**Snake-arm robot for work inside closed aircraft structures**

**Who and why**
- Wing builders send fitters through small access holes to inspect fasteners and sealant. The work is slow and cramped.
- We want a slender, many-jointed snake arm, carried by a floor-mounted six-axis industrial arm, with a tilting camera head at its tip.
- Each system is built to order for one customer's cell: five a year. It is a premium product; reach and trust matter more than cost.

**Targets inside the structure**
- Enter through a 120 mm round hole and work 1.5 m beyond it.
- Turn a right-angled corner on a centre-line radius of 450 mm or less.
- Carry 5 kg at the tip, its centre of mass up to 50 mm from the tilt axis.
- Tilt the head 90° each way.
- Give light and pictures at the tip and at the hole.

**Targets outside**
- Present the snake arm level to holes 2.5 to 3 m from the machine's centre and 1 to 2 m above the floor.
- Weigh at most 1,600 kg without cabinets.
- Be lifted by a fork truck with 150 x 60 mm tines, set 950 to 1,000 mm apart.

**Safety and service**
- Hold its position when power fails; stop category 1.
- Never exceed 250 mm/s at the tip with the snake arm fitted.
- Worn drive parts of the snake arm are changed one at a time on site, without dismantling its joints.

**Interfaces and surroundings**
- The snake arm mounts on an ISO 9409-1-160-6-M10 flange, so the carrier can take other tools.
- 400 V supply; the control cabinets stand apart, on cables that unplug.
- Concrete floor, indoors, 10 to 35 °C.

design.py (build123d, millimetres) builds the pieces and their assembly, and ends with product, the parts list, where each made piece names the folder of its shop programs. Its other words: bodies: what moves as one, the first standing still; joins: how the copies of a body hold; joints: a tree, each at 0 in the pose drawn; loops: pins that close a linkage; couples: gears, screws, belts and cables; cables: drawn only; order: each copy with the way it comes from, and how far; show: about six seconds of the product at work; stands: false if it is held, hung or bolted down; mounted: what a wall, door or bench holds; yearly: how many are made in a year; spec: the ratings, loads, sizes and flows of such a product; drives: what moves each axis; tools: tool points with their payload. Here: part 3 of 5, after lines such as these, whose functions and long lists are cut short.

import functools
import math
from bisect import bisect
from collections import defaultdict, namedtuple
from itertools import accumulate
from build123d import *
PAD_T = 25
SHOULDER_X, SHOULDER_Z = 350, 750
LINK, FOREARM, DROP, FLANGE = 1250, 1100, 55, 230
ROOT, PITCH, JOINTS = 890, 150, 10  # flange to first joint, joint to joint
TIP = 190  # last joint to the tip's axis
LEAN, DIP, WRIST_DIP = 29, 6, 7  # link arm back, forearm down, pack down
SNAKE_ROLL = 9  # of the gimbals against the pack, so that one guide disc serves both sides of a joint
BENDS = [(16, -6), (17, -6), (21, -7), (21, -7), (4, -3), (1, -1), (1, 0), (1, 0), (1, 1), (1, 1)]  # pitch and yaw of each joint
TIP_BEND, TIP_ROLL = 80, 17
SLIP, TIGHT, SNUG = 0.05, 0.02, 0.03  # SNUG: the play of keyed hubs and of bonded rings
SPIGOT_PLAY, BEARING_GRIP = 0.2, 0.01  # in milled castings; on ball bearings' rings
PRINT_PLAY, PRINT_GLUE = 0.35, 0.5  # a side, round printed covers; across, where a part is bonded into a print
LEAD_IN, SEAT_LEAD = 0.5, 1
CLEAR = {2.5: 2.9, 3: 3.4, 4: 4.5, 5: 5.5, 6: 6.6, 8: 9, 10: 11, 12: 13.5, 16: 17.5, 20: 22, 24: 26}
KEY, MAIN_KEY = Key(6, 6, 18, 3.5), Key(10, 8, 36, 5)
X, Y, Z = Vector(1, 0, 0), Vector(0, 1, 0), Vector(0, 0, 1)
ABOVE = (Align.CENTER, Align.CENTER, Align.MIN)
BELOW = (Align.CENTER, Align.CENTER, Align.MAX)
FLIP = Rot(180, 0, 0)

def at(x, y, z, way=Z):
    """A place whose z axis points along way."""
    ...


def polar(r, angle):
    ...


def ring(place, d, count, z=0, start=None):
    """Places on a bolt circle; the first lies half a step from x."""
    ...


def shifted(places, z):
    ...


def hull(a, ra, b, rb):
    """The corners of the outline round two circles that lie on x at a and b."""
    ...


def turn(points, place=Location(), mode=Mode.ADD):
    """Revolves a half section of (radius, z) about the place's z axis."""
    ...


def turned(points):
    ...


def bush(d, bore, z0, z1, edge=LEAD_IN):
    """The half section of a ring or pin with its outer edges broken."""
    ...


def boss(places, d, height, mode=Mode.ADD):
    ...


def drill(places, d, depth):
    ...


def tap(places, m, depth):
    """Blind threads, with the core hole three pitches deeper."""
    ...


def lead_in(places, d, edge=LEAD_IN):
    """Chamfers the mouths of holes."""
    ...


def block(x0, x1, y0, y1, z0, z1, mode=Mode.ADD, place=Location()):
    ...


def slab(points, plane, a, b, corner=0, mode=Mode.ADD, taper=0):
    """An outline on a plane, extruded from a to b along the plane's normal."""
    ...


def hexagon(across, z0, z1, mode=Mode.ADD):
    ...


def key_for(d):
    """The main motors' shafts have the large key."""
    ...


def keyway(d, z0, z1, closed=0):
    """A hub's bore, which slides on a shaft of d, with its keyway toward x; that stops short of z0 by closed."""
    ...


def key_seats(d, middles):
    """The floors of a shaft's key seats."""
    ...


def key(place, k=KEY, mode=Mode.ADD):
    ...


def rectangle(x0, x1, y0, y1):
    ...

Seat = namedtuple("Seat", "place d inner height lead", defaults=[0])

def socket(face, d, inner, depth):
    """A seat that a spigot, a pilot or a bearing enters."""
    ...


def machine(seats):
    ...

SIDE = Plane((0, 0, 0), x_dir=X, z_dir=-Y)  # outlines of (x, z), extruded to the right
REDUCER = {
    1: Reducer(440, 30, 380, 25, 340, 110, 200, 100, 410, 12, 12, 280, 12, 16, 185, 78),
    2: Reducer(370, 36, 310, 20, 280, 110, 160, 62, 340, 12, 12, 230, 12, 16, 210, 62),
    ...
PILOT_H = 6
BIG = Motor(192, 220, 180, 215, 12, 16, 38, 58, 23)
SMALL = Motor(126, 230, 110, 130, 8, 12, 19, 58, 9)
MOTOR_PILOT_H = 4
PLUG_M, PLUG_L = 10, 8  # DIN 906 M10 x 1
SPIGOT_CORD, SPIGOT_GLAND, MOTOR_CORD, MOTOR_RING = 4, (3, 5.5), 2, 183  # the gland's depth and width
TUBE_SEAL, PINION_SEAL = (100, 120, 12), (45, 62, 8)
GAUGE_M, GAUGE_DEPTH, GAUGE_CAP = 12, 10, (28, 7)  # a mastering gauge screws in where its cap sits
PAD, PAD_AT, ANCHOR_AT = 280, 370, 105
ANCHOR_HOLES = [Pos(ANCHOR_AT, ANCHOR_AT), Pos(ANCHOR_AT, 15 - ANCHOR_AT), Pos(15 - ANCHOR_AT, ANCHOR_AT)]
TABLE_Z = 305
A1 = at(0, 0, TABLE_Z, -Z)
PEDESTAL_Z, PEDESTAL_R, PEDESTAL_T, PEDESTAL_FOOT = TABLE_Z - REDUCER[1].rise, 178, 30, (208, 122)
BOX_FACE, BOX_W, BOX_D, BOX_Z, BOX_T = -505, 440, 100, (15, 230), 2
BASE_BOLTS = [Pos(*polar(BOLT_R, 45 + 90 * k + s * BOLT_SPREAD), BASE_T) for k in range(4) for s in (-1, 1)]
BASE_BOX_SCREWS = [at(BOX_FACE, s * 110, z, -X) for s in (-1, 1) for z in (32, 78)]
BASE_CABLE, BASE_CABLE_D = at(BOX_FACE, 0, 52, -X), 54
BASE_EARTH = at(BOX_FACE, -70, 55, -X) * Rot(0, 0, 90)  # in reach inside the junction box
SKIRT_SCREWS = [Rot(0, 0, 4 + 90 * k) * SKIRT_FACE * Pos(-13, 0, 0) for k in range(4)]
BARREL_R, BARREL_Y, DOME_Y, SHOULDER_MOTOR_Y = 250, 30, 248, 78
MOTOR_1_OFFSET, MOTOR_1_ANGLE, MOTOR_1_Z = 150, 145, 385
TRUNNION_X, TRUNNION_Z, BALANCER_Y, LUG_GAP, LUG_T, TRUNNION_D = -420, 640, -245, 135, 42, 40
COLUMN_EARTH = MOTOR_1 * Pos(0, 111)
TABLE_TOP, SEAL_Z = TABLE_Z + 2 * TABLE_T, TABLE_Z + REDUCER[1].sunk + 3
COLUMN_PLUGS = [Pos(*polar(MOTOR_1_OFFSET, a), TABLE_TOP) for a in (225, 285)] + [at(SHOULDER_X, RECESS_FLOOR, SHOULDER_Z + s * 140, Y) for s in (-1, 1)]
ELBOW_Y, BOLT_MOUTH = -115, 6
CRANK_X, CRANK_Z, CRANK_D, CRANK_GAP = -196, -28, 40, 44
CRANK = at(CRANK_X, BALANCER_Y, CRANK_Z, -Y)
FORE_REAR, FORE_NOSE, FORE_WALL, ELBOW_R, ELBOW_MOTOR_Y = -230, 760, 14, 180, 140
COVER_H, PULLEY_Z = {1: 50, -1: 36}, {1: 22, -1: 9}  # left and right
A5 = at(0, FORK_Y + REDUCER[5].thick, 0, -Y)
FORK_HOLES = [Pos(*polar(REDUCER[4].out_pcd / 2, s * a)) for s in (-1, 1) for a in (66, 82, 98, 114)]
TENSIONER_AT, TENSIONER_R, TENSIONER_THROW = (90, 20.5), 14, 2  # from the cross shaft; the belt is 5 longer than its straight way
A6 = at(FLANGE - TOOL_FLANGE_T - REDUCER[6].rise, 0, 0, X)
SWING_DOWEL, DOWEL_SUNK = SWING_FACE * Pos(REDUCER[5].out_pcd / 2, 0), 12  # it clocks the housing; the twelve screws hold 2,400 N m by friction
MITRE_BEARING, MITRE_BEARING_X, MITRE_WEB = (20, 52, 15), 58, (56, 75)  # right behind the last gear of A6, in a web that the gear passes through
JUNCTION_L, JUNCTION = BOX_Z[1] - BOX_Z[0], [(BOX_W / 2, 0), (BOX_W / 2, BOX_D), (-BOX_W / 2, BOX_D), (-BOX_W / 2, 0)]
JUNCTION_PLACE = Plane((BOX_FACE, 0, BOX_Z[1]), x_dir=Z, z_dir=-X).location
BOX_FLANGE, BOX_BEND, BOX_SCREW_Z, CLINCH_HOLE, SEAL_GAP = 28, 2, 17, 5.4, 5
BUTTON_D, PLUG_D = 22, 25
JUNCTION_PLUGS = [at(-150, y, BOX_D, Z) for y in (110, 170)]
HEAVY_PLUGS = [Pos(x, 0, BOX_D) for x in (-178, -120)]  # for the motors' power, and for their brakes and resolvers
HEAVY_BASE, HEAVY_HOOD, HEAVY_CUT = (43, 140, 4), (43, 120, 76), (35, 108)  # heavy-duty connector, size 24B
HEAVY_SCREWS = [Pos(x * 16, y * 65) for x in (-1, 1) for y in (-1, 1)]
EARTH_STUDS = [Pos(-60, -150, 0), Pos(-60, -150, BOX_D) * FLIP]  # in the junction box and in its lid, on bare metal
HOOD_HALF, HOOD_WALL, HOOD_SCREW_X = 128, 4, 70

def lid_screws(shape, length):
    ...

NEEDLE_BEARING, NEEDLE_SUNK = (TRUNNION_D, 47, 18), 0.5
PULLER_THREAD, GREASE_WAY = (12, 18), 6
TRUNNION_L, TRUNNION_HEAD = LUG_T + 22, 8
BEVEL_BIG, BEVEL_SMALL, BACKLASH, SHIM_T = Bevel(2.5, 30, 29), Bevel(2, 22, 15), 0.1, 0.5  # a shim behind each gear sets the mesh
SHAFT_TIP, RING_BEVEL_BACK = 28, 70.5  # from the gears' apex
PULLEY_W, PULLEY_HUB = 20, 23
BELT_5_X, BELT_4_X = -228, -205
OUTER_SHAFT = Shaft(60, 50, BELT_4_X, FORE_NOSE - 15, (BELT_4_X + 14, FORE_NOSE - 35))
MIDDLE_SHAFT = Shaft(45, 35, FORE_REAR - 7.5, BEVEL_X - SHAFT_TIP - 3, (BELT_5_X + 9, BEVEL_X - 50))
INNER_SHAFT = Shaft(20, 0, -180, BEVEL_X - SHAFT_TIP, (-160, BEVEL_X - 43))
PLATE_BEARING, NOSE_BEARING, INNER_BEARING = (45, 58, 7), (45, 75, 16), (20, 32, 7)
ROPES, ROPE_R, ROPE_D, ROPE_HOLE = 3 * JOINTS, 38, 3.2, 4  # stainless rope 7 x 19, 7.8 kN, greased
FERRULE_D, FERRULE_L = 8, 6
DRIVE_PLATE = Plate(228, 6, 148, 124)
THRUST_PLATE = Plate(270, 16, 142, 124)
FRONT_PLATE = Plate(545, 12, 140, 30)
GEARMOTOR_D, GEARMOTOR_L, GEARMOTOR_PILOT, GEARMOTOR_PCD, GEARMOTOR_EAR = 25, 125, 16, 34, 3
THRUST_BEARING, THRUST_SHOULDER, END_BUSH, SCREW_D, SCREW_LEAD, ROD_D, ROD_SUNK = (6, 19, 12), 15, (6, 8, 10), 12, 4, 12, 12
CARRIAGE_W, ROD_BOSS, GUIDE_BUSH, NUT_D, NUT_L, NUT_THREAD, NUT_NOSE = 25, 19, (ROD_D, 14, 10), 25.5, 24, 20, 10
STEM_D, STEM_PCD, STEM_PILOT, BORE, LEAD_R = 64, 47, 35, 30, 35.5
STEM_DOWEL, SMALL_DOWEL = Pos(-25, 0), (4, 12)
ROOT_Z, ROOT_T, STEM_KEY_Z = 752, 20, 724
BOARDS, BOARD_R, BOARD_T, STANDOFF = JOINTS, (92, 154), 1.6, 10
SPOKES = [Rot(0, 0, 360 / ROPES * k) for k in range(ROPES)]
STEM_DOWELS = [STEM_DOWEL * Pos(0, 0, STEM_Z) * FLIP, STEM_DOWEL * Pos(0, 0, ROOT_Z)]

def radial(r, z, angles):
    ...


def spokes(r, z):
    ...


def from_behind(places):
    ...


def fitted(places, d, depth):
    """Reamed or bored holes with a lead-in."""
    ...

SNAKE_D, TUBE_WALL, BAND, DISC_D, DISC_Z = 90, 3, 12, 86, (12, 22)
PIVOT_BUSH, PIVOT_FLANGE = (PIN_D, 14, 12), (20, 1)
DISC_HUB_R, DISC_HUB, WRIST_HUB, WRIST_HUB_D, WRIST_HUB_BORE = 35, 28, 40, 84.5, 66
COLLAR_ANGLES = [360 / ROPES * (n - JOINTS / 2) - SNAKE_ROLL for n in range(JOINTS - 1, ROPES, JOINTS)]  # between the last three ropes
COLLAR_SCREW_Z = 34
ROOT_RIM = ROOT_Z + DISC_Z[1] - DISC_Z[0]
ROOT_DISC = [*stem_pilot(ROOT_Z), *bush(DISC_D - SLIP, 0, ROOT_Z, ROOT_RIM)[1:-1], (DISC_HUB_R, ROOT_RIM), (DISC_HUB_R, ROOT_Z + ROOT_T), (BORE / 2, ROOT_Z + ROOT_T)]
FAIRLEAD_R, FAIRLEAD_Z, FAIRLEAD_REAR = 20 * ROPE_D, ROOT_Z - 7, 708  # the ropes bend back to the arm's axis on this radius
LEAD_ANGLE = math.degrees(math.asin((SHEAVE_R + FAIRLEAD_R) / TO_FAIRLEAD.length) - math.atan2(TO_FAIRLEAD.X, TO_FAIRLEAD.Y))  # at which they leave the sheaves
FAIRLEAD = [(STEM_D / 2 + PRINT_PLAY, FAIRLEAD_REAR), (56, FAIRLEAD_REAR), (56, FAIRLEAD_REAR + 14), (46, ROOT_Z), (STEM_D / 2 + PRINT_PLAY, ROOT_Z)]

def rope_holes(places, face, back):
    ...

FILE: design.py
def make_root_disc():
    with BuildPart() as disc:
        turn(ROOT_DISC)
        rope_holes(spokes(ROPE_R, 0), ROOT_Z, ROOT_RIM)
        drill(ring(Location(), STEM_PCD, 6, ROOT_Z + ROOT_T), 8, ROOT_T)
        drill([STEM_DOWELS[1] * Pos(0, 0, ROOT_T)], SMALL_DOWEL[0] + TIGHT, ROOT_T)
    return disc.part


def make_fairlead():
    """Each rope has a curved channel of its own in the nylon. It is keyed on the stem, and slides off when the snake is unbolted."""
    r = FAIRLEAD_R + (ROPE_HOLE - ROPE_D) / 2 - 0.1
    with BuildPart(mode=Mode.PRIVATE) as channel:
        mouth = Pos(ROPE_R + FAIRLEAD_R - r, 0, FAIRLEAD_Z)
        revolve(mouth * Face(Wire.make_circle(ROPE_HOLE / 2)), Axis((ROPE_R + FAIRLEAD_R, 0, FAIRLEAD_Z), -Y), LEAD_ANGLE + 10)
        boss([mouth], ROPE_HOLE, ROOT_Z - FAIRLEAD_Z)
    with BuildPart() as fairlead:
        turn(FAIRLEAD)
        add([s * channel.part for s in SPOKES], mode=Mode.SUBTRACT)
        half = KEY.wide / 2 + PRINT_PLAY
        block(0, STEM_D / 2 + KEY.high - KEY.sunk + PRINT_PLAY, -half, half, FAIRLEAD_REAR, STEM_KEY_Z + KEY.long / 2 + PRINT_PLAY, Mode.SUBTRACT)
    return fairlead.part


# ---------------------------------------------------------------- tip wrist; z counts from the last joint
COLLAR_TOP, COLLAR_NOSE, COLLAR_HALF, SIDE_T = 76, (106, 130), 25, 5
TIP_MOTOR_Z, TIP_MOTOR_D, TIP_MOTOR_L, TIP_MOTOR_PCD = 109, 32, 48, 24
TIP_BEARING, HEAD_SIZE, HEAD_EDGE = (12, 21, 5), (51, 24.5), 17
CHEEK_TOP, CHEEK_HALF, CHEEK_ROOM = 226, 29, 40.2
TIP_MOTOR = at(0, COLLAR_HALF, TIP_MOTOR_Z, Y)
TIP_AXLE = at(0, 0, TIP, Y)
SIDE_SCREWS, SIDE_DOWELS = ([(s * 22, z) for s in (-1, 1)] for z in (90, 81.5))
CHEEK_SCREWS = [(0, 84), (0, 150)]
TIP_MOTOR_SCREWS = [polar(TIP_MOTOR_PCD / 2, a) for a in (0, 180)]
TIP_MOTOR_HOLES = [Pos(x, TIP_MOTOR_Z + y, SIDE_T) for x, y in TIP_MOTOR_SCREWS]
Lens = namedtuple("Lens", "place d length")
LENSES = {name: Lens(Rot(0, up, 0) * Rot(side, 0, 0) * Pos(0, 0, HEAD_SIZE[0] - 3), d, length)
          for name, up, side, d, length in (("Tool camera", 24, 8, 28, 13), ("Ring lamp", -22, 0, 36, 8), ("Spot lamp", 24, -20, 12, 6))}
LAMP_WINDOW = (8, 3.5)  # wide and high: it joins the spot lamp's pocket to the camera's where their floors come close
WRIST_EYE, WRIST_EYE_D, WRIST_EYE_L = Pos(0, 35.5, CHEEK_TOP - 5), 8, 9
LEAD_WAY, LEAD_GROOVE = (12, 82), 23
AXLE_Y, AXLE_FLAT, AXLE_PIN_Y = (-COLLAR_HALF - SIDE_T, 39.5), 5.3, 19
AXLE = bush(TIP_BEARING[0], 6, *AXLE_Y)
COLLAR_ROOF, LOOM_PLUG, COLLAR_SINK = 86, (12, 12, 8), 6.8
COLLAR_OUTSIDE = [(0, BAND), (SNAKE_D / 2, BAND), (SNAKE_D / 2, COLLAR_NOSE[0]), (24, COLLAR_NOSE[1]), (0, COLLAR_NOSE[1])]
COLLAR_SEATS = [socket(at(0, 0, BAND, -Z), DISC_D, 0, DISC_Z[1] - BAND)._replace(lead=LEAD_IN),
                *(Seat(at(0, 0, z, -Z), d, 0, z - start) for d, start, z in ((WRIST_HUB_D, DISC_Z[1], COLLAR_TOP - 4), (2 * COLLAR_HALF - 8, COLLAR_TOP - 4, COLLAR_ROOF)))]
COLLAR_POCKETS, COLLAR_POCKET = [at(s * 29, 0, COLLAR_TOP - 4, -Z) for s in (-1, 1)], (20, 32)  # for lightness
MOTOR_WAY, MOTOR_WAY_D = at(0, -14, COLLAR_ROOF, -Z), 12
COLLAR_SCREWS = [Rot(0, 0, -TIP_ROLL) * p for p in radial(SNAKE_D / 2, COLLAR_SCREW_Z, COLLAR_ANGLES)]
TIP_BRAKE = (13, 13)
# A tool is changed at the mount on the axle: its face has two dowels, two screws from behind and the loom's plug
MOUNT_HALF, MOUNT_FACE, MOUNT_HOLE = 17, 10, (11.5, 10)
MOUNT_DOWELS, MOUNT_SCREWS = ([Pos(s * MOUNT_HOLE[0], s * way * MOUNT_HOLE[1], MOUNT_FACE) for s in (-1, 1)] for way in (1, -1))
MOUNT_PIN = at(MOUNT_HALF, AXLE_PIN_Y, 0, X)
HEAD_HOLES = [(from_behind(MOUNT_DOWELS), 4.1, 7), (from_behind(MOUNT_SCREWS), 5, 7)]  # places, diameter, depth
HEAD_PLUG_Z, HEAD_ROOM = MOUNT_FACE + 1 + LOOM_PLUG[2], (22, 6)


def on_flats(spots):
    return [at(s * x, s * COLLAR_HALF, z, Y * s) for s in (-1, 1) for x, z in spots]


def countersink(places):
    """For ISO 10642 M3."""
    lead_in(places, (COLLAR_SINK + 3) / 2, (COLLAR_SINK - 3) / 4)


def make_wrist_collar():
    """It carries the tool: each side plate is screwed to one of its flats, and two dowels keep it from slipping."""
    with BuildPart() as collar:
        turn(COLLAR_OUTSIDE)
        machine(COLLAR_SEATS)
        drill(COLLAR_POCKETS, *COLLAR_POCKET)
        for s in (-1, 1):
            block(-50, 50, s * COLLAR_HALF, s * 50, COLLAR_TOP, TIP, Mode.SUBTRACT)
        tap(on_flats(SIDE_SCREWS), 4, 11)
        drill(on_flats(SIDE_DOWELS), SMALL_DOWEL[0] - TIGHT, SMALL_DOWEL[1] - SIDE_T)
        drill(on_flats(CHEEK_SCREWS[:1]), 5, 1.5)
        drill(on_flats([LEAD_WAY]), 7, 12)
        drill(COLLAR_SCREWS, CLEAR[3], 4)
        countersink(COLLAR_SCREWS)
        drill([TIP_MOTOR], TIP_MOTOR_D + 1, 2 * COLLAR_HALF)
        drill([MOTOR_WAY], MOTOR_WAY_D, TIP_MOTOR_Z - COLLAR_ROOF)
    return collar.part


def make_side_plate():
    """Drawn flat: its y is the snake's z."""
    with BuildPart() as plate:
        slab([(-27, COLLAR_TOP + 1), (27, COLLAR_TOP + 1), (27, 98), (17, 124), (17, TIP), (-17, TIP, -17), (-17, 124), (-27, 98)], Plane.XY, 0, SIDE_T)
        drill([Pos(0, TIP, SIDE_T)], TIP_BEARING[1], SIDE_T)
        drill([Pos(0, TIP_MOTOR_Z, SIDE_T)], 14, SIDE_T)
        drill([Pos(-LEAD_WAY[0], LEAD_WAY[1], SIDE_T)], 6, SIDE_T)
        for spots, d in ((SIDE_SCREWS, CLEAR[4]), (SIDE_DOWELS, SMALL_DOWEL[0] + TIGHT), (CHEEK_SCREWS, 3)):
            drill([Pos(x, y, SIDE_T) for x, y in spots], d, SIDE_T)
        drill(TIP_MOTOR_HOLES, CLEAR[3], SIDE_T)
        countersink(TIP_MOTOR_HOLES)
    return plate.part


def make_wrist_cheek():
    face = COLLAR_HALF + SIDE_T
    with BuildPart() as cheek_cover:
        turn([(0, COLLAR_TOP + 0.3), (SNAKE_D / 2, COLLAR_TOP + 0.3), (SNAKE_D / 2, CHEEK_TOP - 10), (SNAKE_D / 2 - 10, CHEEK_TOP, -10), (0, CHEEK_TOP)])
        slab([(-40, COLLAR_TOP), (40, COLLAR_TOP), (40, 92), (CHEEK_HALF + 2, 97), (CHEEK_HALF, CHEEK_TOP - CHEEK_HALF), (-CHEEK_HALF, CHEEK_TOP - CHEEK_HALF, -CHEEK_HALF - 0.5), (-CHEEK_HALF - 2, 97), (-40, 92)],
             SIDE, -50, -COLLAR_HALF - 0.2, mode=Mode.INTERSECT)
        slab([(-27.4, COLLAR_TOP), (27.4, COLLAR_TOP), (27.4, 98), (17.4, 125), (17.4, TIP), (-17.4, TIP, -17.4), (-17.4, 125), (-27.4, 98)], SIDE, -face, -COLLAR_HALF, mode=Mode.SUBTRACT)
        slab([(16.5, TIP), (-16.5, TIP, -16.5), (-16.5, TIP_MOTOR_Z), (16.5, TIP_MOTOR_Z, -16.5)], SIDE, -CHEEK_ROOM, -face, mode=Mode.SUBTRACT)
        slab([(7, 78), (17, 78), (17, 94), (LEAD_GROOVE, 100), (LEAD_GROOVE, TIP), (-10, TIP + 21, -LEAD_GROOVE), (7, TIP)], SIDE, -face - 5, -face, mode=Mode.SUBTRACT)  # for the leads
        boss([at(x, face, z, Y) for x, z in SIDE_SCREWS], 8.5, 2.6, Mode.SUBTRACT)
        boss([at(*CHEEK_SCREWS[1][:1], face, CHEEK_SCREWS[1][1], Y)], 10, 11)
        drill([at(x, 41, z, Y) for x, z in CHEEK_SCREWS], CLEAR[3], 11)
        boss([at(x, 41, z, Y) for x, z in CHEEK_SCREWS], 6.5, 5, Mode.SUBTRACT)
        drill([WRIST_EYE * Pos(0, 0, 10)], WRIST_EYE_D + PRINT_GLUE, WRIST_EYE_L + 10)
    return cheek_cover.part


def head_wheel():
    r, half = HEAD_SIZE
    turn([(0, -half), (r - HEAD_EDGE, -half), (r - 2, HEAD_EDGE - 3 - half, -HEAD_EDGE), (r - 2, half + 3 - HEAD_EDGE, -34), (r - HEAD_EDGE, half, -HEAD_EDGE), (0, half)], at(0, 0, 0, Y) * Rot(0, 0, 90))


def make_tool_head():
    """The inspection tool, drawn about its axle, looking along z. It slides over the mount from the front."""
    r, slot, plug = HEAD_SIZE[0], MOUNT_HALF + PRINT_PLAY, (LOOM_PLUG[0] + PRINT_GLUE) / 2
    with BuildPart() as head:
        head_wheel()
        block(-slot, slot, -r, r, -2 * r, MOUNT_FACE, Mode.SUBTRACT)
        block(-plug, plug, -plug, plug, 0, HEAD_PLUG_Z, Mode.SUBTRACT)
        boss([Pos(0, 0, HEAD_PLUG_Z)], LOOM_PLUG[0] - 1, HEAD_ROOM[1], Mode.SUBTRACT)
        boss([Pos(0, 0, HEAD_PLUG_Z + 2)], *HEAD_ROOM, Mode.SUBTRACT)
        for lens in LENSES.values():
            drill(shifted([lens.place], 10), lens.d + PRINT_GLUE, lens.length + 10)
            drill([lens.place], 4, r - 6 - HEAD_PLUG_Z)  # cable way
        lamp, (wide, high) = LENSES["Spot lamp"], LAMP_WINDOW
        block(-wide / 2, wide / 2, -lamp.d, 0, -lamp.length, high - lamp.length, Mode.SUBTRACT, lamp.place)
        for places, d, depth in HEAD_HOLES:
            drill(places, d, depth)
    return head.part


def make_head_cap():
    """It stays on the mount, and closes the back of the tool."""
    r = HEAD_SIZE[0]
    with BuildPart() as cap:
        head_wheel()
        block(-MOUNT_HALF, MOUNT_HALF, -r, r, -2 * r, -MOUNT_FACE, Mode.INTERSECT)
        drill(MOUNT_SCREWS, 8, 2 * r)
    return cap.part


def make_tool_mount():
    half = HEAD_SIZE[1]
    with BuildPart() as mount:
        block(-MOUNT_HALF, MOUNT_HALF, -half, half, -MOUNT_FACE, MOUNT_FACE)
        fitted([at(0, half, 0, Y)], TIP_BEARING[0] + TIGHT, 2 * half)
        drill([Pos(0, 0, MOUNT_FACE)], 8, MOUNT_FACE)
        drill(MOUNT_SCREWS, CLEAR[4], 2 * MOUNT_FACE)
        drill(MOUNT_DOWELS, 4, 6)
        drill([MOUNT_PIN], 3, 2 * MOUNT_HALF)
    return mount.part

def make_head_axle():
    with BuildPart() as axle:
        turn(AXLE)
        block(AXLE_FLAT, 7, -7, 7, COLLAR_HALF + SIDE_T + 0.5, AXLE_Y[1], Mode.SUBTRACT)
        drill([at(6, 0, AXLE_PIN_Y, X)], 3, 12)
        drill([at(0, -6, 0, -Y)], 7, 6)
    return axle.part


# ---------------------------------------------------------------- bought parts
BUTTON_HEAD = {3: (5.7, 1.65), 4: (7.6, 2.2), 6: (10.5, 3.3)}
CAP_HEAD = {2.5: 4.5, 3: 5.5, 4: 7, 5: 8.5, 6: 10, 8: 13, 10: 16, 12: 18, 16: 24}
PAN_HEAD = {2.9: (5.5, 2.4)}
MOTOR_FLAT = 2.3  # on the gear motors' shafts, from their axis


def make_screw(kind, m, length):
    with BuildPart() as screw:
        shank = [(0, -length), (m * 0.4, -length), (m / 2, m * 0.1 - length)]
        if kind == "ISO4762":
            turn([*shank, (m / 2, 0), (CAP_HEAD[m] / 2, 0), (CAP_HEAD[m] / 2, m), (0, m)])
            hexagon(0.8 * m, 0.45 * m, m, Mode.SUBTRACT)
        elif kind == "ISO4017":
            turn([*shank, (m / 2, 0), (0, 0)])
            hexagon(1.5 * m, 0, 0.625 * m)
        elif kind == "ISO10642":
            turn([*shank, (m / 2, -0.62 * m), (1.12 * m, 0), (0, 0)])
            hexagon(0.65 * m, -0.4 * m, 0, Mode.SUBTRACT)
        elif kind == "ISO4026":
            turn([*shank, (m / 2, 0), (0, 0)])
            hexagon(0.5 * m, -0.4 * length, 0, Mode.SUBTRACT)
        elif kind == "ROD":
            turn([*shank, (m / 2, 0), (0, 0)])
        else:
            d, h = (BUTTON_HEAD if kind == "ISO7380" else PAN_HEAD)[m]
            turn([*shank, (m / 2, 0), (d / 2, 0), (d / 2, 0.2 * h), (0.4 * m, h, -d / 2), (0, h)])
            hexagon(0.6 * m, 0.4 * h, h, Mode.SUBTRACT)
    return screw.part


def make_nut(m, across, high):
    with BuildPart() as nut:
        hexagon(across, 0, high)
        boss([Location()], m, high, Mode.SUBTRACT)
    return nut.part


def make_ring(d, bore, high):
    return turned(rectangle(bore / 2, d / 2, 0, high))


def race(size):
    return size[0] + (size[1] - size[0]) * 0.32


def ball_track(r, wide):
    """Where the rings of a bearing hold each other."""
    return [(r, 0.3 * wide), (r + 0.6, 0.5 * wide), (r, 0.7 * wide)]


def make_rope_ferrule():
    """A flat face to bear on, and a round head, which clears the next guide disc at a full bend."""
    r, bore = FERRULE_D / 2, ROPE_D / 2
    return turned([(bore, 0), (r, 0), (r, FERRULE_L - math.sqrt(r**2 - bore**2)), (bore, FERRULE_L, -r)])


def make_inner_ring(size, grip=BEARING_GRIP):
    r, wide = race(size) / 2, size[2]
    return turned([((size[0] - grip) / 2, 0), (r, 0), *ball_track(r, wide), (r, wide), ((size[0] - grip) / 2, wide)])


def make_outer_ring(size, grip=BEARING_GRIP):
    """With the balls and the seals, which lie 0.4 under its faces."""
    bore, d, wide = size
    seal, land, outside = (race(size) + SLIP) / 2, (0.3 * bore + 0.7 * d) / 2, (d + grip) / 2
    return turned([(seal, 0.4), (land, 0.4), (land, 0), (outside, 0), (outside, wide), (land, wide), (land, wide - 0.4), (seal, wide - 0.4), *ball_track(seal, wide)[::-1]])


def make_rivet():
    return turned([(0, -BOX_T - 2.4), (3.5, -BOX_T, -3.8), (2, -BOX_T), (2, 0), (3.5, 0), (0, 2.4, -3.8)])


def make_gauge_cap():
    d, high = GAUGE_CAP
    with BuildPart() as cap:
        turn(bush(d, 0, 0, high, 1))
        turn(bush(GAUGE_M, 0, 2 - GAUGE_DEPTH, 1))
    return cap.part


def make_clinch_nut():
    return turned([(2, -0.9), (CLINCH_HOLE / 2, -0.9), (CLINCH_HOLE / 2, 0), (3.95, 0), (3.95, 2), (2, 2)])


def make_lock_nut(m, across, high, collar):
    with BuildPart() as nut:
        hexagon(across, 0, high)
        boss([Location()], 0.9 * across, collar)
        boss([Location()], m, collar, Mode.SUBTRACT)
    return nut.part


TAG_END = at(-26.5, 0, 3.5, -X)


def make_earth_eyelet():
    with BuildPart() as tag:
        slab(hull(-13, 2.4, 0, 6), Plane.XY, 0, 1)
        drill([Pos(0, 0, 1)], 6.4, 1)
        boss([TAG_END * FLIP], 6.7, 14)
    return tag.part


def make_cable_bush():
    r = BASE_CABLE_D / 2
    return turned([(r - 3, -22), (r + 0.04, -22), (r + 0.04, 0), (r + 4, 0), (r + 4, 3), (r - 2, 3), (r - 3, 2)])


def make_key():
    with BuildPart() as piece:
        key(Location())
    return piece.part


def make_anchor():
    with BuildPart() as anchor:
        turn([(0, -PAD_T), (8, -PAD_T), (8, 0), (15, 0), (15, 3), (8, 3), (8, 24), (0, 24)])
        hexagon(24, 3, 16)
    return anchor.part


def make_standoff():
    with BuildPart() as standoff:
        hexagon(5.5, 0, STANDOFF)
        boss([Pos(0, 0, -6)], 3, 6)
        drill([Pos(0, 0, STANDOFF)], 3, 7)
    return standoff.part


REAR_COVER = 8
MOTOR_FACE = {1: TABLE_Z - MOTOR_1_Z, 2: BARREL_Y - SHOULDER_MOTOR_Y, 3: ELBOW_Y - ELBOW_MOTOR_Y}  # from the reducer's flange


def core_r(n):
    return REDUCER[n].spigot / 2 - (14 if n == 1 else 18)


def spigot_ring(n):
    """The O-ring on a reducer's spigot: its bore, and where its middle lies."""
    return REDUCER[n].spigot - 2 * SPIGOT_GLAND[0], Pos(0, 0, 10 - REDUCER[n].sunk)


def case_holes(n):
    return ring(Location(), REDUCER[n].case_pcd, REDUCER[n].case_n, REDUCER[n].thick)


def make_reducer_case(n):
    r = REDUCER[n]
    top = r.rise - 21
    with BuildPart() as case:
        inner, spigot = core_r(n) + SLIP, (r.spigot - SPIGOT_PLAY) / 2
        rear = [(spigot - SEAT_LEAD, -r.sunk), (spigot, SEAT_LEAD - r.sunk), (spigot, 0)] if r.sunk else []
        front = [(spigot, r.thick), (spigot, top - LEAD_IN), (spigot - LEAD_IN, top)] if top > r.thick else []
        turn([(inner, -r.sunk), *rear, (r.flange / 2, 0), (r.flange / 2, r.thick), *front, (inner, max(top, r.thick))])
        if n <= 3:
            bore, place = spigot_ring(n)
            turn(rectangle(bore / 2, r.spigot / 2, -SPIGOT_GLAND[1] / 2, SPIGOT_GLAND[1] / 2), place, Mode.SUBTRACT)
        if n == 6:  # the rear cover bears the input shaft
            turn(rectangle(10 + SLIP, inner, -r.sunk, REAR_COVER - r.sunk))
        drill(case_holes(n), r.case_m if n == 2 else CLEAR[r.case_m], r.thick)
    return case.part


def output_thread(n):
    return 20 if n == 4 else 1.8 * REDUCER[n].out_m


def output_holes(n):
    r = REDUCER[n]
    return shifted(FORK_HOLES, r.rise) if n == 4 else ring(Location(), r.out_pcd, r.out_n, r.rise)


SHOULDER_GRIP = 76  # of the screws that go through the output of A2
OUTPUT_PLUGS = ring(Location(), 66, 2, REDUCER[3].rise + PILOT_H)  # of A3, in reach through the link arm's head
NOSE_BEARING_Z = REDUCER[4].rise + PILOT_H - NOSE_BEARING[2]


def make_reducer_output(n):
    r = REDUCER[n]
    low, top, pilot = (REAR_COVER + 0.5) * (n == 6) - r.sunk, r.rise + PILOT_H, (r.pilot - SLIP) / 2
    rear = [(MOTOR_1_OFFSET - 25.5, low), (MOTOR_1_OFFSET - 25.5, 10), (core_r(n), 10)] if n == 1 else [(core_r(n), low)]
    with BuildPart() as output:
        turn([(0, low), *rear, (core_r(n), r.rise - 20), (r.out / 2, r.rise - 20), (r.out / 2, r.rise), (pilot, r.rise), (pilot, top - SEAT_LEAD), (pilot - SEAT_LEAD, top), (0, top)])
        boss([Pos(0, 0, low)], r.bore, {2: 62, 3: 32, 4: -9}.get(n, top) - low, Mode.SUBTRACT)
        if n == 3:
            tap(OUTPUT_PLUGS, PLUG_M, PLUG_L + 2)
            drill(OUTPUT_PLUGS, 8, top - low)
        if n == 4:  # the track of the input's bearing, and the seat of the middle shaft's
            turn(rectangle(0, r.bore / 2 + 2, -30 - SLIP, -24 + SLIP), mode=Mode.SUBTRACT)
            drill([Pos(0, 0, top)], NOSE_BEARING[1] - 7, top - low)
            machine([socket(Pos(0, 0, top), NOSE_BEARING[1], 0, NOSE_BEARING[2])])
        if n == 2:
            drill(shifted(output_holes(n), -SHOULDER_GRIP), 26, r.rise)
        if n == 5:
            drill([A5.inverse() * SWING_DOWEL * FLIP], 8, DOWEL_SUNK)
        drill(output_holes(n), *((CLEAR[r.out_m], r.rise) if n in (2, 5) else (r.out_m, output_thread(n))))
    return output.part


PINION_HUB_R, INPUT_KEY = 30, 14


def make_reducer_input(n):
    """The input pinion: keyed on the motor's shaft, on the outer shaft, or with a shaft end of its own."""
    r = REDUCER[n]
    inside = (r.bore - SLIP) / 2
    with BuildPart() as pinion:
        if n <= 3:
            face, land = MOTOR_FACE[n], PINION_SEAL[0] / 2
            neck = face + BIG.reach + 6
            shank = {1: [(PINION_HUB_R, -26), (25, -26), (25, 7), (24, 8), (0, 8)], 2: [(PINION_HUB_R, neck), (inside, neck), (inside, 59), (inside - 1, 60), (0, 60)],
                     3: [(PINION_HUB_R, neck), (16, neck), (16, -50), (land, -50), (land, -32), (inside, -30.5), (inside, 29), (inside - 1, 30), (0, 30)]}
            turn([(0, face + 10), (PINION_HUB_R, face + 10), *shank[n]])
            keyway(BIG.shaft, face + 10, face + BIG.reach + 1)
            lead_in([Pos(0, 0, face + 10) * FLIP], BIG.shaft, SEAT_LEAD)
            grub_hole(f"A{n} reducer input")
        elif n == 4:
            turn(rectangle(0, inside, -r.sunk - 10, -10))
            turn(rectangle(0, inside + 2, -30, -24))
            keyway(OUTER_SHAFT.d, -r.sunk - 10, -10)
            lead_in([Pos(0, 0, -r.sunk - 10) * FLIP], OUTER_SHAFT.d, 3 * SEAT_LEAD)
        else:
            end = r.thick - PULLEY_Z[1] - PULLEY_W if n == 5 else SHAFT_TIP - A6.position.X
            turn([(0, end), (10 - LEAD_IN, end), (10, end + LEAD_IN), (10, 4.5), (inside, 4.5), (inside, 30), (0, 30)])
            key(key_seats(20, [end + INPUT_KEY])[0], mode=Mode.ADD if n == 5 else Mode.SUBTRACT)
            if n == 6:
                turn(rectangle(0, 13, MITRE_BEARING_X + MITRE_BEARING[2] - A6.position.X, -r.sunk - SLIP))
                boss([Pos(0, 0, REAR_COVER + SLIP - r.sunk)], 26, 3)
    return pinion.part


def make_o_ring(bore, cord):
    with BuildPart() as seal:
        Torus((bore + cord) / 2, cord / 2)
    return seal.part


def make_shaft_seal(shaft, d, wide):
    """Its air side lies on z = 0."""
    r, high = shaft / 2, (d - shaft) / 2 + 0.1
    case = [(r + a * high, b * wide) for a, b in ((0.93, 0), (1, 0.1), (1, 0.9), (0.93, 1), (0.76, 1), (0.72, 0.95), (0.72, 0.28))]
    lip = [(r + a * wide - 0.1, b * wide) for a, b in ((0.3, 0.28), (0.3, 0.95), (0.23, 0.95), (0, 0.72), (0.205, 0.28), (0.22, 0))]
    return turned(case + lip)


def make_edge_seal():
    """Clipped over three edges of an end of the junction box; the lid squeezes its bulb."""
    half, high, grip = BOX_W / 2 - BOX_T - SEAL_GAP, BOX_D - BOX_T - SEAL_GAP - 0.1, 6
    with BuildPart() as seal:
        slab(rectangle(-half - SEAL_GAP - 0.6, half + SEAL_GAP + 0.6, -9, high + SEAL_GAP + 0.7), Plane.YZ, -2 * BOX_T - 0.8, BOX_T, 2 * BOX_BEND)
        slab(rectangle(-half, half, -9, high), Plane.YZ, 0.1 - BOX_T, -0.1, 2 * BOX_BEND, Mode.SUBTRACT)
        block(-9, 9, grip - half, half - grip, -9, high - grip, Mode.SUBTRACT)
        block(-9, 9, -half, half, -9, BOX_T + BOX_BEND + 1, Mode.SUBTRACT)
        block(-9, 9, -BOX_W, BOX_W, -9, 0, Mode.SUBTRACT)
    return seal.part


def make_heavy_plug():
    """With its hood and its two locking levers."""
    with BuildPart() as plug:
        Box(*HEAVY_BASE, align=ABOVE)
        slab(rectangle(-HEAVY_HOOD[0] / 2, HEAVY_HOOD[0] / 2, -HEAVY_HOOD[1] / 2, HEAVY_HOOD[1] / 2), Plane.XY, 0, HEAVY_HOOD[2], 6)
        with Locations(*(Pos(0, s * 38, 22) for s in (-1, 1))):
            Box(HEAVY_HOOD[0] + 8, 24, 16)
        Box(HEAVY_CUT[0] - 1, HEAVY_CUT[1] - 2, 16, align=BELOW)
        drill(shifted(HEAVY_SCREWS, HEAVY_BASE[2]), CLEAR[4], HEAVY_BASE[2])
    return plug.part


def motor_plugs(m):
    """For power and brake, and for the resolver."""
    return [at(m.square / 2 + 4, s * 18, 24 - m.length, X) for s in (-1, 1)]


def make_motor_case(m):
    """A servomotor with its brake and resolver; the shaft points along z."""
    half = m.square / 2
    cut = m.pcd / math.sqrt(2) - half - CAP_HEAD[m.m]
    with BuildPart() as case:
        slab(rectangle(-half, half, -half, half), Plane.XY, -m.thick, 0, 0.2 * m.square)
        slab([(x * a, y * b) for x, y in ((1, 1), (-1, 1), (-1, -1), (1, -1)) for a, b in ((half, cut), (cut, half))[:: x * y]], Plane.XY, 45 - m.length, -m.thick)
        turn([(0, -m.length), (0.6 * half, -m.length), (0.75 * half, 10 - m.length), (0.75 * half, 45 - m.length), (0, 45 - m.length)])
        turn(bush(m.pilot - SLIP, 0, -SEAT_LEAD, MOTOR_PILOT_H, SEAT_LEAD))
        if m is BIG:
            turn(rectangle(MOTOR_RING / 2 - 0.2, MOTOR_RING / 2 + 1.3 * MOTOR_CORD, -0.75 * MOTOR_CORD, 0), mode=Mode.SUBTRACT)
        boss(shifted(motor_plugs(m), -half - 4), 26, half + 4)
        drill(ring(Location(), m.pcd, 4), CLEAR[m.m], m.thick)
        drill([Pos(0, 0, MOTOR_PILOT_H)], m.shaft + SLIP, m.length - 50)
        drill([Pos(0, 0, SLIP - m.thick)], m.shaft + 6 + SLIP, 10 + 2 * SLIP)
    return case.part


def make_motor_shaft(m):
    with BuildPart() as shaft:
        turn(bush(m.shaft, 0, MOTOR_PILOT_H + 50.5 - m.length, m.reach))
        boss([Pos(0, 0, -m.thick - 10)], m.shaft + 6, 10)  # its front bearing
        key(key_seats(m.shaft, [m.reach - 22])[0], key_for(m.shaft)._replace(long=MAIN_KEY.long))
    return shaft.part


def pulley_r(teeth, pitch=5):
    return teeth * pitch / math.tau - 0.11 * pitch


# The set screw of each hub: thread, length, the shaft's radius, its place along the hub, and the way it points out.
Grub = namedtuple("Grub", "m length shaft z way")
GRUBS = {
    **{f"A{n} reducer input": Grub(8, 10, BIG.shaft / 2, face + 35, Y) for n, face in MOTOR_FACE.items()},
    "Outer shaft pulley": Grub(5, 6, OUTER_SHAFT.d / 2, PULLEY_W / 2, Y),
    "Middle shaft pulley": Grub(5, 6, MIDDLE_SHAFT.d / 2, PULLEY_W / 2, Y),
    "Motor pulley": Grub(5, 6, SMALL.shaft / 2, -5, Y),
    "Left wrist pulley": Grub(5, 6, 10, PULLEY_W / 2, Y),
    "Right wrist pulley": Grub(5, 6, 10, PULLEY_W / 2, Y),
    "Ring bevel gear": Grub(8, 12, MIDDLE_SHAFT.d / 2, 56, Y),
    "Large bevel gear": Grub(5, 6, 10, 50, Y),
    "Small bevel gear": Grub(5, 6, 10, 50, Y),
    "Shaft coupling": Grub(5, 6, INNER_SHAFT.d / 2, INNER_SHAFT.keys[0], Y),
    "Tip motor pulley": Grub(3, 6, MOTOR_FLAT, 4.5, X),
    "Axle pulley": Grub(3, 6, AXLE_FLAT, 4.5, X),
}


def grub_place(name, out):
    """So far from the shaft, on the set screw's axis."""
    g = GRUBS[name]
    return at(*(g.way * (g.shaft + out) + Z * g.z), g.way)


def grub_hole(name):
    drill([grub_place(name, 40)], GRUBS[name].m, 41)


def make_pulley(name, teeth, bore, hub=0, hub_l=0, pitch=5, wide=PULLEY_W):
    """The teeth lie on z = 0 to wide, the hub below."""
    r, rim = pulley_r(teeth, pitch), wide / 16
    with BuildPart() as pulley:
        boss([Location()], 2 * r, wide)
        boss(ring(Location(), 2 * r - 0.2 * pitch, teeth), 0.6 * pitch, wide, Mode.SUBTRACT)
        boss([Location(), Pos(0, 0, wide - rim)], 2 * r + 1.2 * pitch, rim)
        if hub_l:
            boss([Pos(0, 0, -hub_l)], hub, hub_l)
        if pitch == 5:
            keyway(bore, -hub_l, wide)
        else:
            with BuildPart(mode=Mode.SUBTRACT):
                boss([Location()], bore + SNUG, wide)
                block(GRUBS[name].shaft + SNUG / 2, bore, -bore, bore, 0, wide, Mode.SUBTRACT)
        grub_hole(name)
    return pulley.part


def belt_way(r, span, roller):
    """The outline round two pulleys of radius r, and under the tensioner if roller gives the radius there."""
    corners = hull(0, r, span, r)
    if roller:
        middle, tangents = Vector(*TENSIONER_AT), []
        for centre, side in ((X * span, -1), (Vector(), 1)):
            normal = (middle - centre).normalized().rotate(Axis.Z, side * math.degrees(math.acos((r + roller) / (middle - centre).length)))
            tangents.append([tuple(p)[:2] for p in (centre + normal * r, middle - normal * roller)])
        (leave, meet), (arrive, part) = tangents
        corners[3:5] = (*leave, -r), meet, (*part, roller), arrive
    return corners


def make_belt(teeth, span, roller=0, pitch=5, wide=15, pulley=PULLEY_W):
    """Round two like pulleys, one at the origin and one at x = span."""
    r, back, low = pulley_r(teeth, pitch), 0.35 * pitch, (pulley - wide) / 2
    inside = belt_way(r, span, roller and roller + back)
    with BuildPart() as belt:
        slab(belt_way(r + back, span, roller), Plane.XY, low, low + wide)
        slab(inside, Plane.XY, 0, pulley, mode=Mode.SUBTRACT)
        for a, b in ((Vector(*p[:2]), Vector(*q)) for p, q in zip(inside, inside[1:]) if len(q) == 2):
            way = (b - a).normalized()
            boss([Pos(a + way * s + Z.cross(way) * 0.1 * pitch + Z * low) for s in range(5 * pitch, round((b - a).length) - 4 * pitch, pitch)], 0.55 * pitch, wide)
    return belt.part


ROLLER_Z, STUD_D, STUD_GRIP = (PULLEY_Z[-1] + 1, PULLEY_Z[-1] + PULLEY_W - 1), 16, 21


def make_tensioner_stud():
    """A spanner turns it about its screw, which then clamps it."""
    with BuildPart() as stud:
        hexagon(19, 0, ROLLER_Z[0] - 0.5)
        boss([Location()], STUD_D, ROLLER_Z[1])
        drill([Pos(TENSIONER_THROW, 0, STUD_GRIP)], CLEAR[6], STUD_GRIP)
        boss([Pos(TENSIONER_THROW, 0, STUD_GRIP)], 10.5, STUD_GRIP, Mode.SUBTRACT)
    return stud.part


def tooth_gap(g, size):
    """The gap between two teeth, on the back cone at size times the outer pitch radius: involutes of the spur gear that this cone unrolls to."""
    r = g.module * g.teeth / 2
    unrolled, angle = r * math.sqrt(2), math.radians(20)
    base, side = unrolled * math.cos(angle), []
    for depth in (-1.25, -0.7, -0.2, 0.4, 1.15):
        at_r = unrolled + depth * g.module
        roll = math.acos(min(base / at_r, 1))
        half = (math.pi * g.module + BACKLASH) / 4 / unrolled + math.tan(roll) - roll - math.tan(angle) + angle
        side.append((at_r * math.cos(half) - unrolled, at_r * math.sin(half)))
    corners = [(u, -v) for u, v in side] + side[::-1]
    return Wire.make_polygon([Vector(r + u / math.sqrt(2), v, r - u / math.sqrt(2)) * size for u, v in corners])


def make_bevel(name, g, bore, hub, back):
    """The apex lies at the origin, and a gap between two teeth toward the keyway."""
    r, tip = g.module * g.teeth / 2, g.module / math.sqrt(2)
    toe, rear = g.toe / r, r + 2.1 * tip
    with BuildPart() as bevel:
        turn([(0, toe * (r + 1.5 * tip)), (toe * (r - 1.5 * tip), toe * (r + 1.5 * tip)), (toe * (r + tip), toe * (r - tip)), (r + tip, r - tip), (r - 2.1 * tip, rear),
              (min(hub / 2, r - 3 * tip), rear), (hub / 2, rear + 2), (hub / 2, back), (0, back)])
        gap = Solid.make_loft([tooth_gap(g, toe - 0.05), tooth_gap(g, 1.05)], ruled=True)
        add([Rot(0, 0, 360 * k / g.teeth) * gap for k in range(g.teeth)], mode=Mode.SUBTRACT)
        keyway(bore, 0, back, SHAFT_TIP + 4)
        grub_hole(name)
    return bevel.part


def make_shaft_coupling():
    with BuildPart() as coupling:
        turn(bush(32, 0, BELT_5_X - 4, INNER_SHAFT.start + 38))
        keyway(SMALL.shaft, BELT_5_X - 4, INNER_SHAFT.start)
        keyway(INNER_SHAFT.d, INNER_SHAFT.start, INNER_SHAFT.start + 38)
        grub_hole("Shaft coupling")
    return coupling.part


BALANCER_L, BALANCER_ROD, NIPPLE_THREAD = 380, 500, 7


def make_balancer_cylinder():
    with BuildPart() as cylinder:
        turn([(0, -200), (60, -200), (60, BALANCER_L - 20), (42, BALANCER_L), (0, BALANCER_L)], at(0, 0, 0, X))
        block(-88, 88, HOOD_WALL - HOOD_HALF, HOOD_HALF - HOOD_WALL, -45, 45)
        boss([at(0, 0.5 - LUG_GAP, 0, Y)], 72, 2 * LUG_GAP - 1)
        for s in (-1, 1):  # gas accumulators
            turn([(0, -200), (34, -200), (48, -186, -14), (48, 60), (34, 74, -14), (0, 74)], at(0, s * 56, 80, X))
            drill([at(0, s * LUG_GAP, 0, Y * s)], NEEDLE_BEARING[1], TRUNNION_L - LUG_T + 2)
            drill([at(x * HOOD_SCREW_X, s * (HOOD_HALF - HOOD_WALL), 0, Y * s) for x in (-1, 1)], 6, 14)
        drill([at(BALANCER_L, 0, 0, X)], 40 + SLIP, BALANCER_L - 40)
    return cylinder.part


def make_balancer_rod():
    """Its eye lies at the origin."""
    with BuildPart() as rod:
        boss([at(0, 0, 0, -X)], 40, BALANCER_ROD)
        boss([at(0, 0.5 - CRANK_GAP / 2, 0, Y)], 72, CRANK_GAP - 1)
        drill([at(0, CRANK_GAP, 0, Y)], NEEDLE_BEARING[1], 2 * CRANK_GAP)
    return rod.part


def make_needle_bearing():
    """Its sealed face lies on z = 0."""
    bore, d, wide = NEEDLE_BEARING
    return turned(bush(d + 2 * TIGHT, bore + 2 * TIGHT, -wide, 0, 0.8))


def make_grease_nipple():
    m = PULLER_THREAD[0]
    with BuildPart() as nipple:
        turn([(0, -NIPPLE_THREAD), (m / 2 - 0.6, -NIPPLE_THREAD), (m / 2, 0.6 - NIPPLE_THREAD), (m / 2, 0), (3, 0), (3, 3), (2.45, 4.4), (2.45, 5.8), (3.25, 6.8), (3.25, 7.9), (1.6, 10.5), (0, 10.5)])
        hexagon(14, 0, 3)
        boss([Pos(0, 0, -NIPPLE_THREAD)], 2.5, NIPPLE_THREAD + 3, Mode.SUBTRACT)
    return nipple.part


def make_panel_part(d, head, high, behind):
    """A button, plug, gland, lamp or camera that a nut holds in a panel; the panel's face is z = 0."""
    return turned([(0, -behind), (d / 2, -behind), (d / 2, 0), (head / 2, 0), (head / 2, 0.45 * high), (0.42 * head, 0.5 * high), (0.42 * head, 0.9 * high), (0.34 * head, high), (0, high)])


def make_gland():
    with BuildPart() as gland:
        add(make_panel_part(PLUG_D, 33, 24, 16))
        drill([Pos(0, 0, 24)], 17, 40)
    return gland.part


def make_selector():
    with BuildPart() as selector:
        add(make_panel_part(BUTTON_D, 29, 12, 40))
        block(-12, 12, -3, 3, 10, 24, place=Rot(0, 0, -40))
    return selector.part


def make_module(size, screws, place):
    with BuildPart() as module:
        Box(*size, align=ABOVE)
        drill([place.inverse() * p * Pos(0, 0, -BOX_T) for p in screws], 4, 10)
    return module.part


def make_block(size, screw_y=0):
    with BuildPart() as case:
        Box(*size, align=ABOVE)
        if screw_y:
            drill([Pos(0, s * screw_y, size[2]) for s in (-1, 1)], CLEAR[3], size[2])
    return case.part


def gearmotor_body(d, length, pilot):
    r = (pilot - SLIP) / 2
    turn([(0, -length), (d / 2 - 1, -length), (d / 2 - 1, -0.72 * length), (d / 2, -0.72 * length), (d / 2, 0), (r, 0), (r, 2 - LEAD_IN), (r - LEAD_IN, 2), (0, 2)])


def make_gearmotor():
    with BuildPart() as case:
        gearmotor_body(GEARMOTOR_D, GEARMOTOR_L, GEARMOTOR_PILOT)
        slab(hull(-GEARMOTOR_PCD / 2, 3.5, GEARMOTOR_PCD / 2, 3.5), Plane.XY, -GEARMOTOR_EAR, 0)
        drill(ring(Location(), GEARMOTOR_PCD, 2, start=0), CLEAR[3], GEARMOTOR_EAR)
        drill([Pos(0, 0, 2)], 6 + SLIP, 20)
    return case.part


def make_tip_motor():
    with BuildPart() as case:
        gearmotor_body(TIP_MOTOR_D, TIP_MOTOR_L, 14)
        boss([Pos(0, 0, -TIP_MOTOR_L) * FLIP], *TIP_BRAKE)
        drill(ring(Location(), TIP_MOTOR_PCD, 2, start=0), 3, 7)
        drill([Pos(0, 0, 2)], 6 + SLIP, 20)
    return case.part


def make_gearmotor_shaft(reach):
    with BuildPart() as shaft:
        turn(bush(6, 0, -17.5, reach, 0.3))
        block(MOTOR_FLAT, 4, -4, 4, 5, reach, Mode.SUBTRACT)
    return shaft.part


COUPLING_Z, COUPLING, JOURNAL_Z = DRIVE_PLATE.z + 10, (20, 25), THRUST_PLATE.z + THRUST_BEARING[2]
# A ball screw's drive end is thinner than the core of its M6 x 0.75 thread, so the bearing's nut goes over it; its flat takes the torque
DRIVE_END_D, DRIVE_END_FLAT, DRIVE_END_Z = 5, 1.8, (COUPLING_Z + 14, COUPLING_Z + COUPLING[1])


def make_screw_coupling():
    start, end = DRIVE_END_Z
    with BuildPart() as coupling:
        turn(bush(COUPLING[0], DRIVE_END_D - TIGHT, COUPLING_Z, end))
        boss([Pos(0, 0, COUPLING_Z)], 6 - TIGHT, start - COUPLING_Z, Mode.SUBTRACT)
        block(MOTOR_FLAT, 4, -4, 4, COUPLING_Z, COUPLING_Z + 9)
        block(DRIVE_END_FLAT, 4, -4, 4, start, end - LEAD_IN)
    return coupling.part


def make_ball_screw():
    (start, shoulder), end, r = DRIVE_END_Z, FRONT_PLATE.z, END_BUSH[0] / 2
    with BuildPart() as spindle:
        turn([*bush(DRIVE_END_D, 0, start, shoulder)[:3], (DRIVE_END_D / 2, shoulder), (r, shoulder + LEAD_IN), (r, JOURNAL_Z), (4.5, JOURNAL_Z), (4.5, JOURNAL_Z + 3),
              (SCREW_D / 2, JOURNAL_Z + 3.5), (SCREW_D / 2, end - 1), (r, end - 1), (r, end + END_BUSH[2]), (r - 1, end + END_BUSH[2] + 1), (0, end + END_BUSH[2] + 1)])
        block(DRIVE_END_FLAT, 4, -4, 4, start, shoulder, Mode.SUBTRACT)
    return spindle.part


def make_ball_nut():
    return turned([(SCREW_D / 2, -NUT_NOSE), (NUT_THREAD / 2, -NUT_NOSE), (NUT_THREAD / 2, 0), (NUT_D / 2, 0), (NUT_D / 2, NUT_L), (SCREW_D / 2, NUT_L)])


def make_liner(bore, d, long):
    """A composite bush, as it sits once it is pressed in."""
    return turned(bush(d + 2 * TIGHT, bore + 2 * TIGHT, 0, long, 0.3))


def make_pivot_bush():
    (bore, d, long), (flange, thick) = PIVOT_BUSH, PIVOT_FLANGE
    r, inside = d / 2 + TIGHT, bore / 2 + TIGHT
    return turned([(inside, thick - long), (r - 0.3, thick - long), (r, thick + 0.3 - long), (r, 0), (flange / 2, 0), (flange / 2, thick), (inside, thick)])


def make_lens(d, length):
    return turned([(0, -length), (d / 2, -length), (d / 2, 0), (0.4 * d, 0), (0.36 * d, -1.5), (0, 0.5, -d)])


F0 = Rot(0, 0, -90) * Pos(0, 0, PAD_T)
F2 = F0 * Pos(SHOULDER_X, 0, SHOULDER_Z) * Rot(0, -LEAN, 0)
F3 = F2 * Pos(0, 0, LINK) * Rot(0, LEAN + DIP, 0)
F4 = F3 * Pos(FOREARM, 0, -DROP)
F5 = F4 * Rot(0, WRIST_DIP, 0)
F6 = F5 * Plane((FLANGE, 0, 0), x_dir=Z, z_dir=X).location
ENDS, BALLS, LINKS = [F6 * Pos(0, 0, ROOT) * Rot(0, 0, SNAKE_ROLL)], [], []  # before each joint, its vertebra, and behind it
for pitch_angle, yaw_angle in BENDS:
    BALLS.append(ENDS[-1] * Rot(0, pitch_angle, 0))
    LINKS.append(BALLS[-1] * Rot(yaw_angle, 0, 0))
    ENDS.append(LINKS[-1] * Pos(0, 0, PITCH))
F_TIP = LINKS[-1] * Rot(0, 0, TIP_ROLL)
F_HEAD = F_TIP * Pos(0, 0, TIP) * Rot(0, -TIP_BEND, 0)
TO_CRANK = (F0.inverse() * F2 * CRANK).position - Vector(TRUNNION_X, BALANCER_Y, TRUNNION_Z)
F_BALANCER = F0 * Pos(TRUNNION_X, BALANCER_Y, TRUNNION_Z) * Rot(0, -math.degrees(math.atan2(TO_CRANK.Z, TO_CRANK.X)), 0)
SNAKE_BODIES = ["pack", *(f"link {k + 1}" for k in range(JOINTS))]

# ---------------------------------------------------------------- copies, in the order of assembly
# Every screw, set screw, ball nut and plain nut in metal is set with medium thread locker.
# On bearing rings, sleeves and guide rods, "glue" is retaining compound; in the snake it is epoxy.
PLACES, BODIES, JOINS, JOINT_LIST, COUPLES, DRIVES, OPEN_GROUPS = defaultdict(list), defaultdict(list), [], [], [], [], [[]]


def xyz(v):
    return [round(c, 4) + 0 for c in v]


def way_of(place):
    return xyz(Plane(place).z_dir)


def copy(name, places, body):
    """Sets copies of a piece on a body, and gives their names."""
    names = []
    for p in places if isinstance(places, list) else [places]:
        PLACES[name].append(p)
        names.append(f"{name}-{len(PLACES[name])}")
    BODIES[body] += names
    return names


def put(names, side=None, travel=60):
    """A step of assembly: the copies come from where the z axis of side points."""
    OPEN_GROUPS[-1].append({"put": names} if side is None else {"put": names, "from": way_of(side), "travel": travel})
    return names


def fit(name, places, body, travel=60, side=None, singly=False):
    """Sets copies and puts each in along its own z axis, or from side."""
    places = places if isinstance(places, list) else [places]
    names, steps = copy(name, places, body), defaultdict(list)
    for n, p in zip(names, places):
        steps[n if singly else tuple(way_of(side or p))].append((n, side or p))
    for step in steps.values():
        put([n for n, _ in step], step[0][1], travel)
    return names


def screw(name, frame, places, body, lift=0, singly=False):
    return fit(name, [frame * p for p in shifted(places, lift)], body, float(name.rpartition("x")[2]) + 4, singly=singly)


def join(how, first, second):
    JOINS.extend([a, b, how] for a, b in zip(first, second * len(first) if len(second) == 1 else second))


def aside():
    OPEN_GROUPS.append([])


def bring(group, side, travel):
    """Closes the group that was built aside, and puts it in."""
    steps = OPEN_GROUPS.pop()
    OPEN_GROUPS[-1].append({"group": group, "steps": steps})
    put([f"@{group}"], side, travel)


def joint(name, on, moves, place, span=None, kind="hinge", **more):
    JOINT_LIST.append({"name": name, "type": kind, "on": on, "moves": moves, "at": xyz(place.position), "axis": way_of(place), **({"range": span} if span else {}), **more})


def follower(name, on, place, drive, between, **how):
    joint(name, on, name, place)
    COUPLES.append({"follows": name, "drive": drive, "between": between, **how})


def hub(name, place, body, travel, side=None):
    """Slides a keyed hub on its shaft, and locks it with its set screw."""
    g, names = GRUBS[name], fit(name, place, body, travel, side)
    fit(f"ISO4026 M{g.m}x{g.length}", place * grub_place(name, g.length), body, 24)
    return names


def bearing(name, places, outer_body, inner_body, housing, side, travel=30, how="glue"):
    inner, outer = copy(f"{name} inner ring", places, inner_body), copy(f"{name} outer ring", places, outer_body)
    put(inner + outer, side, travel)
    join(how, outer, housing)
    return inner, outer


def panel(name, places, body, thick, nut):
    fit(name, places, body, 50)
    fit(nut, [p * Pos(0, 0, -thick) * FLIP for p in places], body, 45)


def o_ring(bore, cord, place, body):
    """It is stretched over, into its groove."""
    names = copy(f"ORING {bore}x{cord}", place, body)
    OPEN_GROUPS[-1].append({"put": names, "in_place": "opened"})
    return names


def plugs(frame, places, body):
    fit("Grease plug", [frame * p for p in places], body, 12)


def clinch_nuts(frame, places, body, box):
    for place in (frame * p * FLIP for p in shifted(places, -2 * BOX_T)):
        nut = copy("CLINCH M4", place, body)
        OPEN_GROUPS[-1].append({"put": nut, "path": [xyz(Plane(place).z_dir * 10), xyz(Plane(frame).z_dir * 220)]})
        join("press", nut, box)


def earth_stud(place, sheet):
    join("press", fit("STUD M6x16", place, "base", 20), sheet)
    fit("Earth terminal", place * Pos(0, 0, BOX_T), "base", 18)
    fit("ISO7040 M6", place * Pos(0, 0, BOX_T + 1), "base", 18)


def earth_screw(place, body, name="ISO4762 M6x10"):
    fit("Earth terminal", place, body, 18)
    screw(name, place, [Location()], body, 1)


def reducer(n, place, case_body, output_body, input_body=None, output_place=None):
    parts = copy(f"A{n} reducer case", place, case_body) + copy(f"A{n} reducer output", output_place or place, output_body)
    return parts + copy(f"A{n} reducer input", place, input_body) if input_body else parts


def sealed_reducer(n, place, case_body, output_body, output_place=None):
    """Begins a group with a main axis's reducer and its O-ring."""
    aside()
    parts = put(reducer(n, place, case_body, output_body, output_place=output_place))
    bore, groove = spigot_ring(n)
    o_ring(bore, SPIGOT_CORD, place * groove, case_body)
    return parts


def motor(size, place, body, rotor):
    return copy(f"{size} motor", place, body) + copy(f"{size} motor shaft", place, rotor)


def main_motor(n, place, body, travel, screws="ISO4762 M12x30"):
    """A motor goes in with its reducer's pinion on its shaft; gives the motor's parts and the pinion."""
    aside()
    parts = put(motor("Main", place, body, f"A{n} rotor"))
    fit(f"ORING {MOTOR_RING}x{MOTOR_CORD}", place * Pos(0, 0, MOTOR_CORD * -0.25), body, 70)
    pinion = hub(f"A{n} reducer input", place * Pos(0, 0, -MOTOR_FACE[n]), f"A{n} rotor", 60)
    bring(f"A{n} motor", place * FLIP, travel)
    motor_screws(screws, BIG, place, body)
    return parts, pinion


def case_screws(name, n, place, body):
    screw(name, place, case_holes(n), body)


def output_screws(name, n, place, body, grip):
    screw(name, place, ring(Location(), REDUCER[n].out_pcd, REDUCER[n].out_n), body, REDUCER[n].rise + grip)


def motor_screws(name, m, place, body):
    screw(name, place * FLIP, ring(Location(), m.pcd, 4), body, m.thick)


def keys(frame, d, middles, body, shaft):
    names = fit("Key", [frame * p for p in key_seats(d, middles)], body, 10)
    join("press", names, shaft)


def main_axis(n, on, moves, place, span, parts, rotor_place, rotor_on, by, rated, speed):
    """rated is the motor's torque times the ratio, times 0.8 for a reducer alone and 0.75 with belts and bevel gears."""
    joint(f"A{n}", on, moves, place, span)
    if rotor_place:
        follower(f"A{n} rotor", rotor_on, rotor_place, f"A{n}", [parts[2], parts[1]], ratio=REDUCER[n].ratio, unit=True)
    DRIVES.append({"joint": f"A{n}", "by": by, "rated": rated, "peak": round((2.5 if n < 4 else 2) * rated), "speed": speed, "brake": True, **({"with": "A4"} if n > 4 else {})})


# base and column
PAD_PLACES = [F0 * Rot(0, 0, 90 * k) * Pos(PAD_AT, PAD_AT, -PAD_T) for k in range(4)]
PADS = put(copy("Floor pad", PAD_PLACES, "base"))
ANCHORS = fit("Floor anchor", [p * q for p in PAD_PLACES for q in shifted(ANCHOR_HOLES, PAD_T)], "base", 30)
aside()
COLUMN = put(copy("Column", F0, "column"))
join("press", fit("Tube seal", F0 * at(0, 0, SEAL_Z + TUBE_SEAL[2] + 0.5, -Z), "column", 50), COLUMN)

plugs(F0, COLUMN_PLUGS, "column")
earth_screw(F0 * COLUMN_EARTH, "column")
R1 = sealed_reducer(1, F0 * A1, "column", "base")
join("glue", fit("Centre tube", F0, "base", 150), R1[1:])
bring("A1 reducer", F0 * A1, 100)
case_screws("ISO4762 M12x50", 1, F0 * A1, "column")
aside()
put(copy("Base", F0, "base"))
fit("Skirt", F0, "base", 120)
screw("ISO7380 M6x12", F0, SKIRT_SCREWS, "base")
aside()
TRAY = put(copy("Junction box", F0 * JUNCTION_PLACE, "base"))
clinch_nuts(F0 * JUNCTION_PLACE, lid_screws(JUNCTION, JUNCTION_L), "base", TRAY)
earth_stud(F0 * JUNCTION_PLACE * EARTH_STUDS[0], TRAY)
join("press", fit("Edge seal", [F0 * JUNCTION_PLACE * p for p in (Location(), Pos(-JUNCTION_L, 0) * Rot(0, 0, 180))], "base", 100), TRAY)
bring("junction box", F0 * JUNCTION_PLACE, 60)
screw("ISO4762 M8x16", F0, BASE_BOX_SCREWS, "base", BOX_T)
earth_screw(F0 * BASE_EARTH * Pos(0, 0, BOX_T), "base", "ISO7380 M6x12")
join("press", fit("Cable bush", F0 * BASE_CABLE * Pos(0, 0, BOX_T), "base", 30), ["Base-1"])
aside()
LID = put(copy("Junction box lid", F0 * JUNCTION_PLACE, "base"))
earth_stud(F0 * JUNCTION_PLACE * EARTH_STUDS[1], LID)
for name, place in zip(("Power connector", "Signal connector"), (F0 * JUNCTION_PLACE * p for p in HEAVY_PLUGS)):
    join("press", fit("CLINCH M4", [place * p for p in from_behind(shifted(HEAVY_SCREWS, -BOX_T))], "base", 10), LID)
    fit(name, place, "base", 20)
    screw("ISO7380 M4x10", place, HEAVY_SCREWS, "base", HEAVY_BASE[2])
panel("Plug", [F0 * JUNCTION_PLACE * p for p in JUNCTION_PLUGS], "base", BOX_T, "Nut M25")
bring("junction lid", F0 * JUNCTION_PLACE, 110)
screw("ISO7380 M4x8", F0 * JUNCTION_PLACE, lid_screws(JUNCTION, JUNCTION_L), "base")
bring("pedestal", F0 * A1, 130)
output_screws("ISO4762 M16x55", 1, F0 * A1, "base", PEDESTAL_T)
bring("foot", F0, 60)
fit("ISO7089 M24", [F0 * p for p in BASE_BOLTS], "base", 10, singly=True)
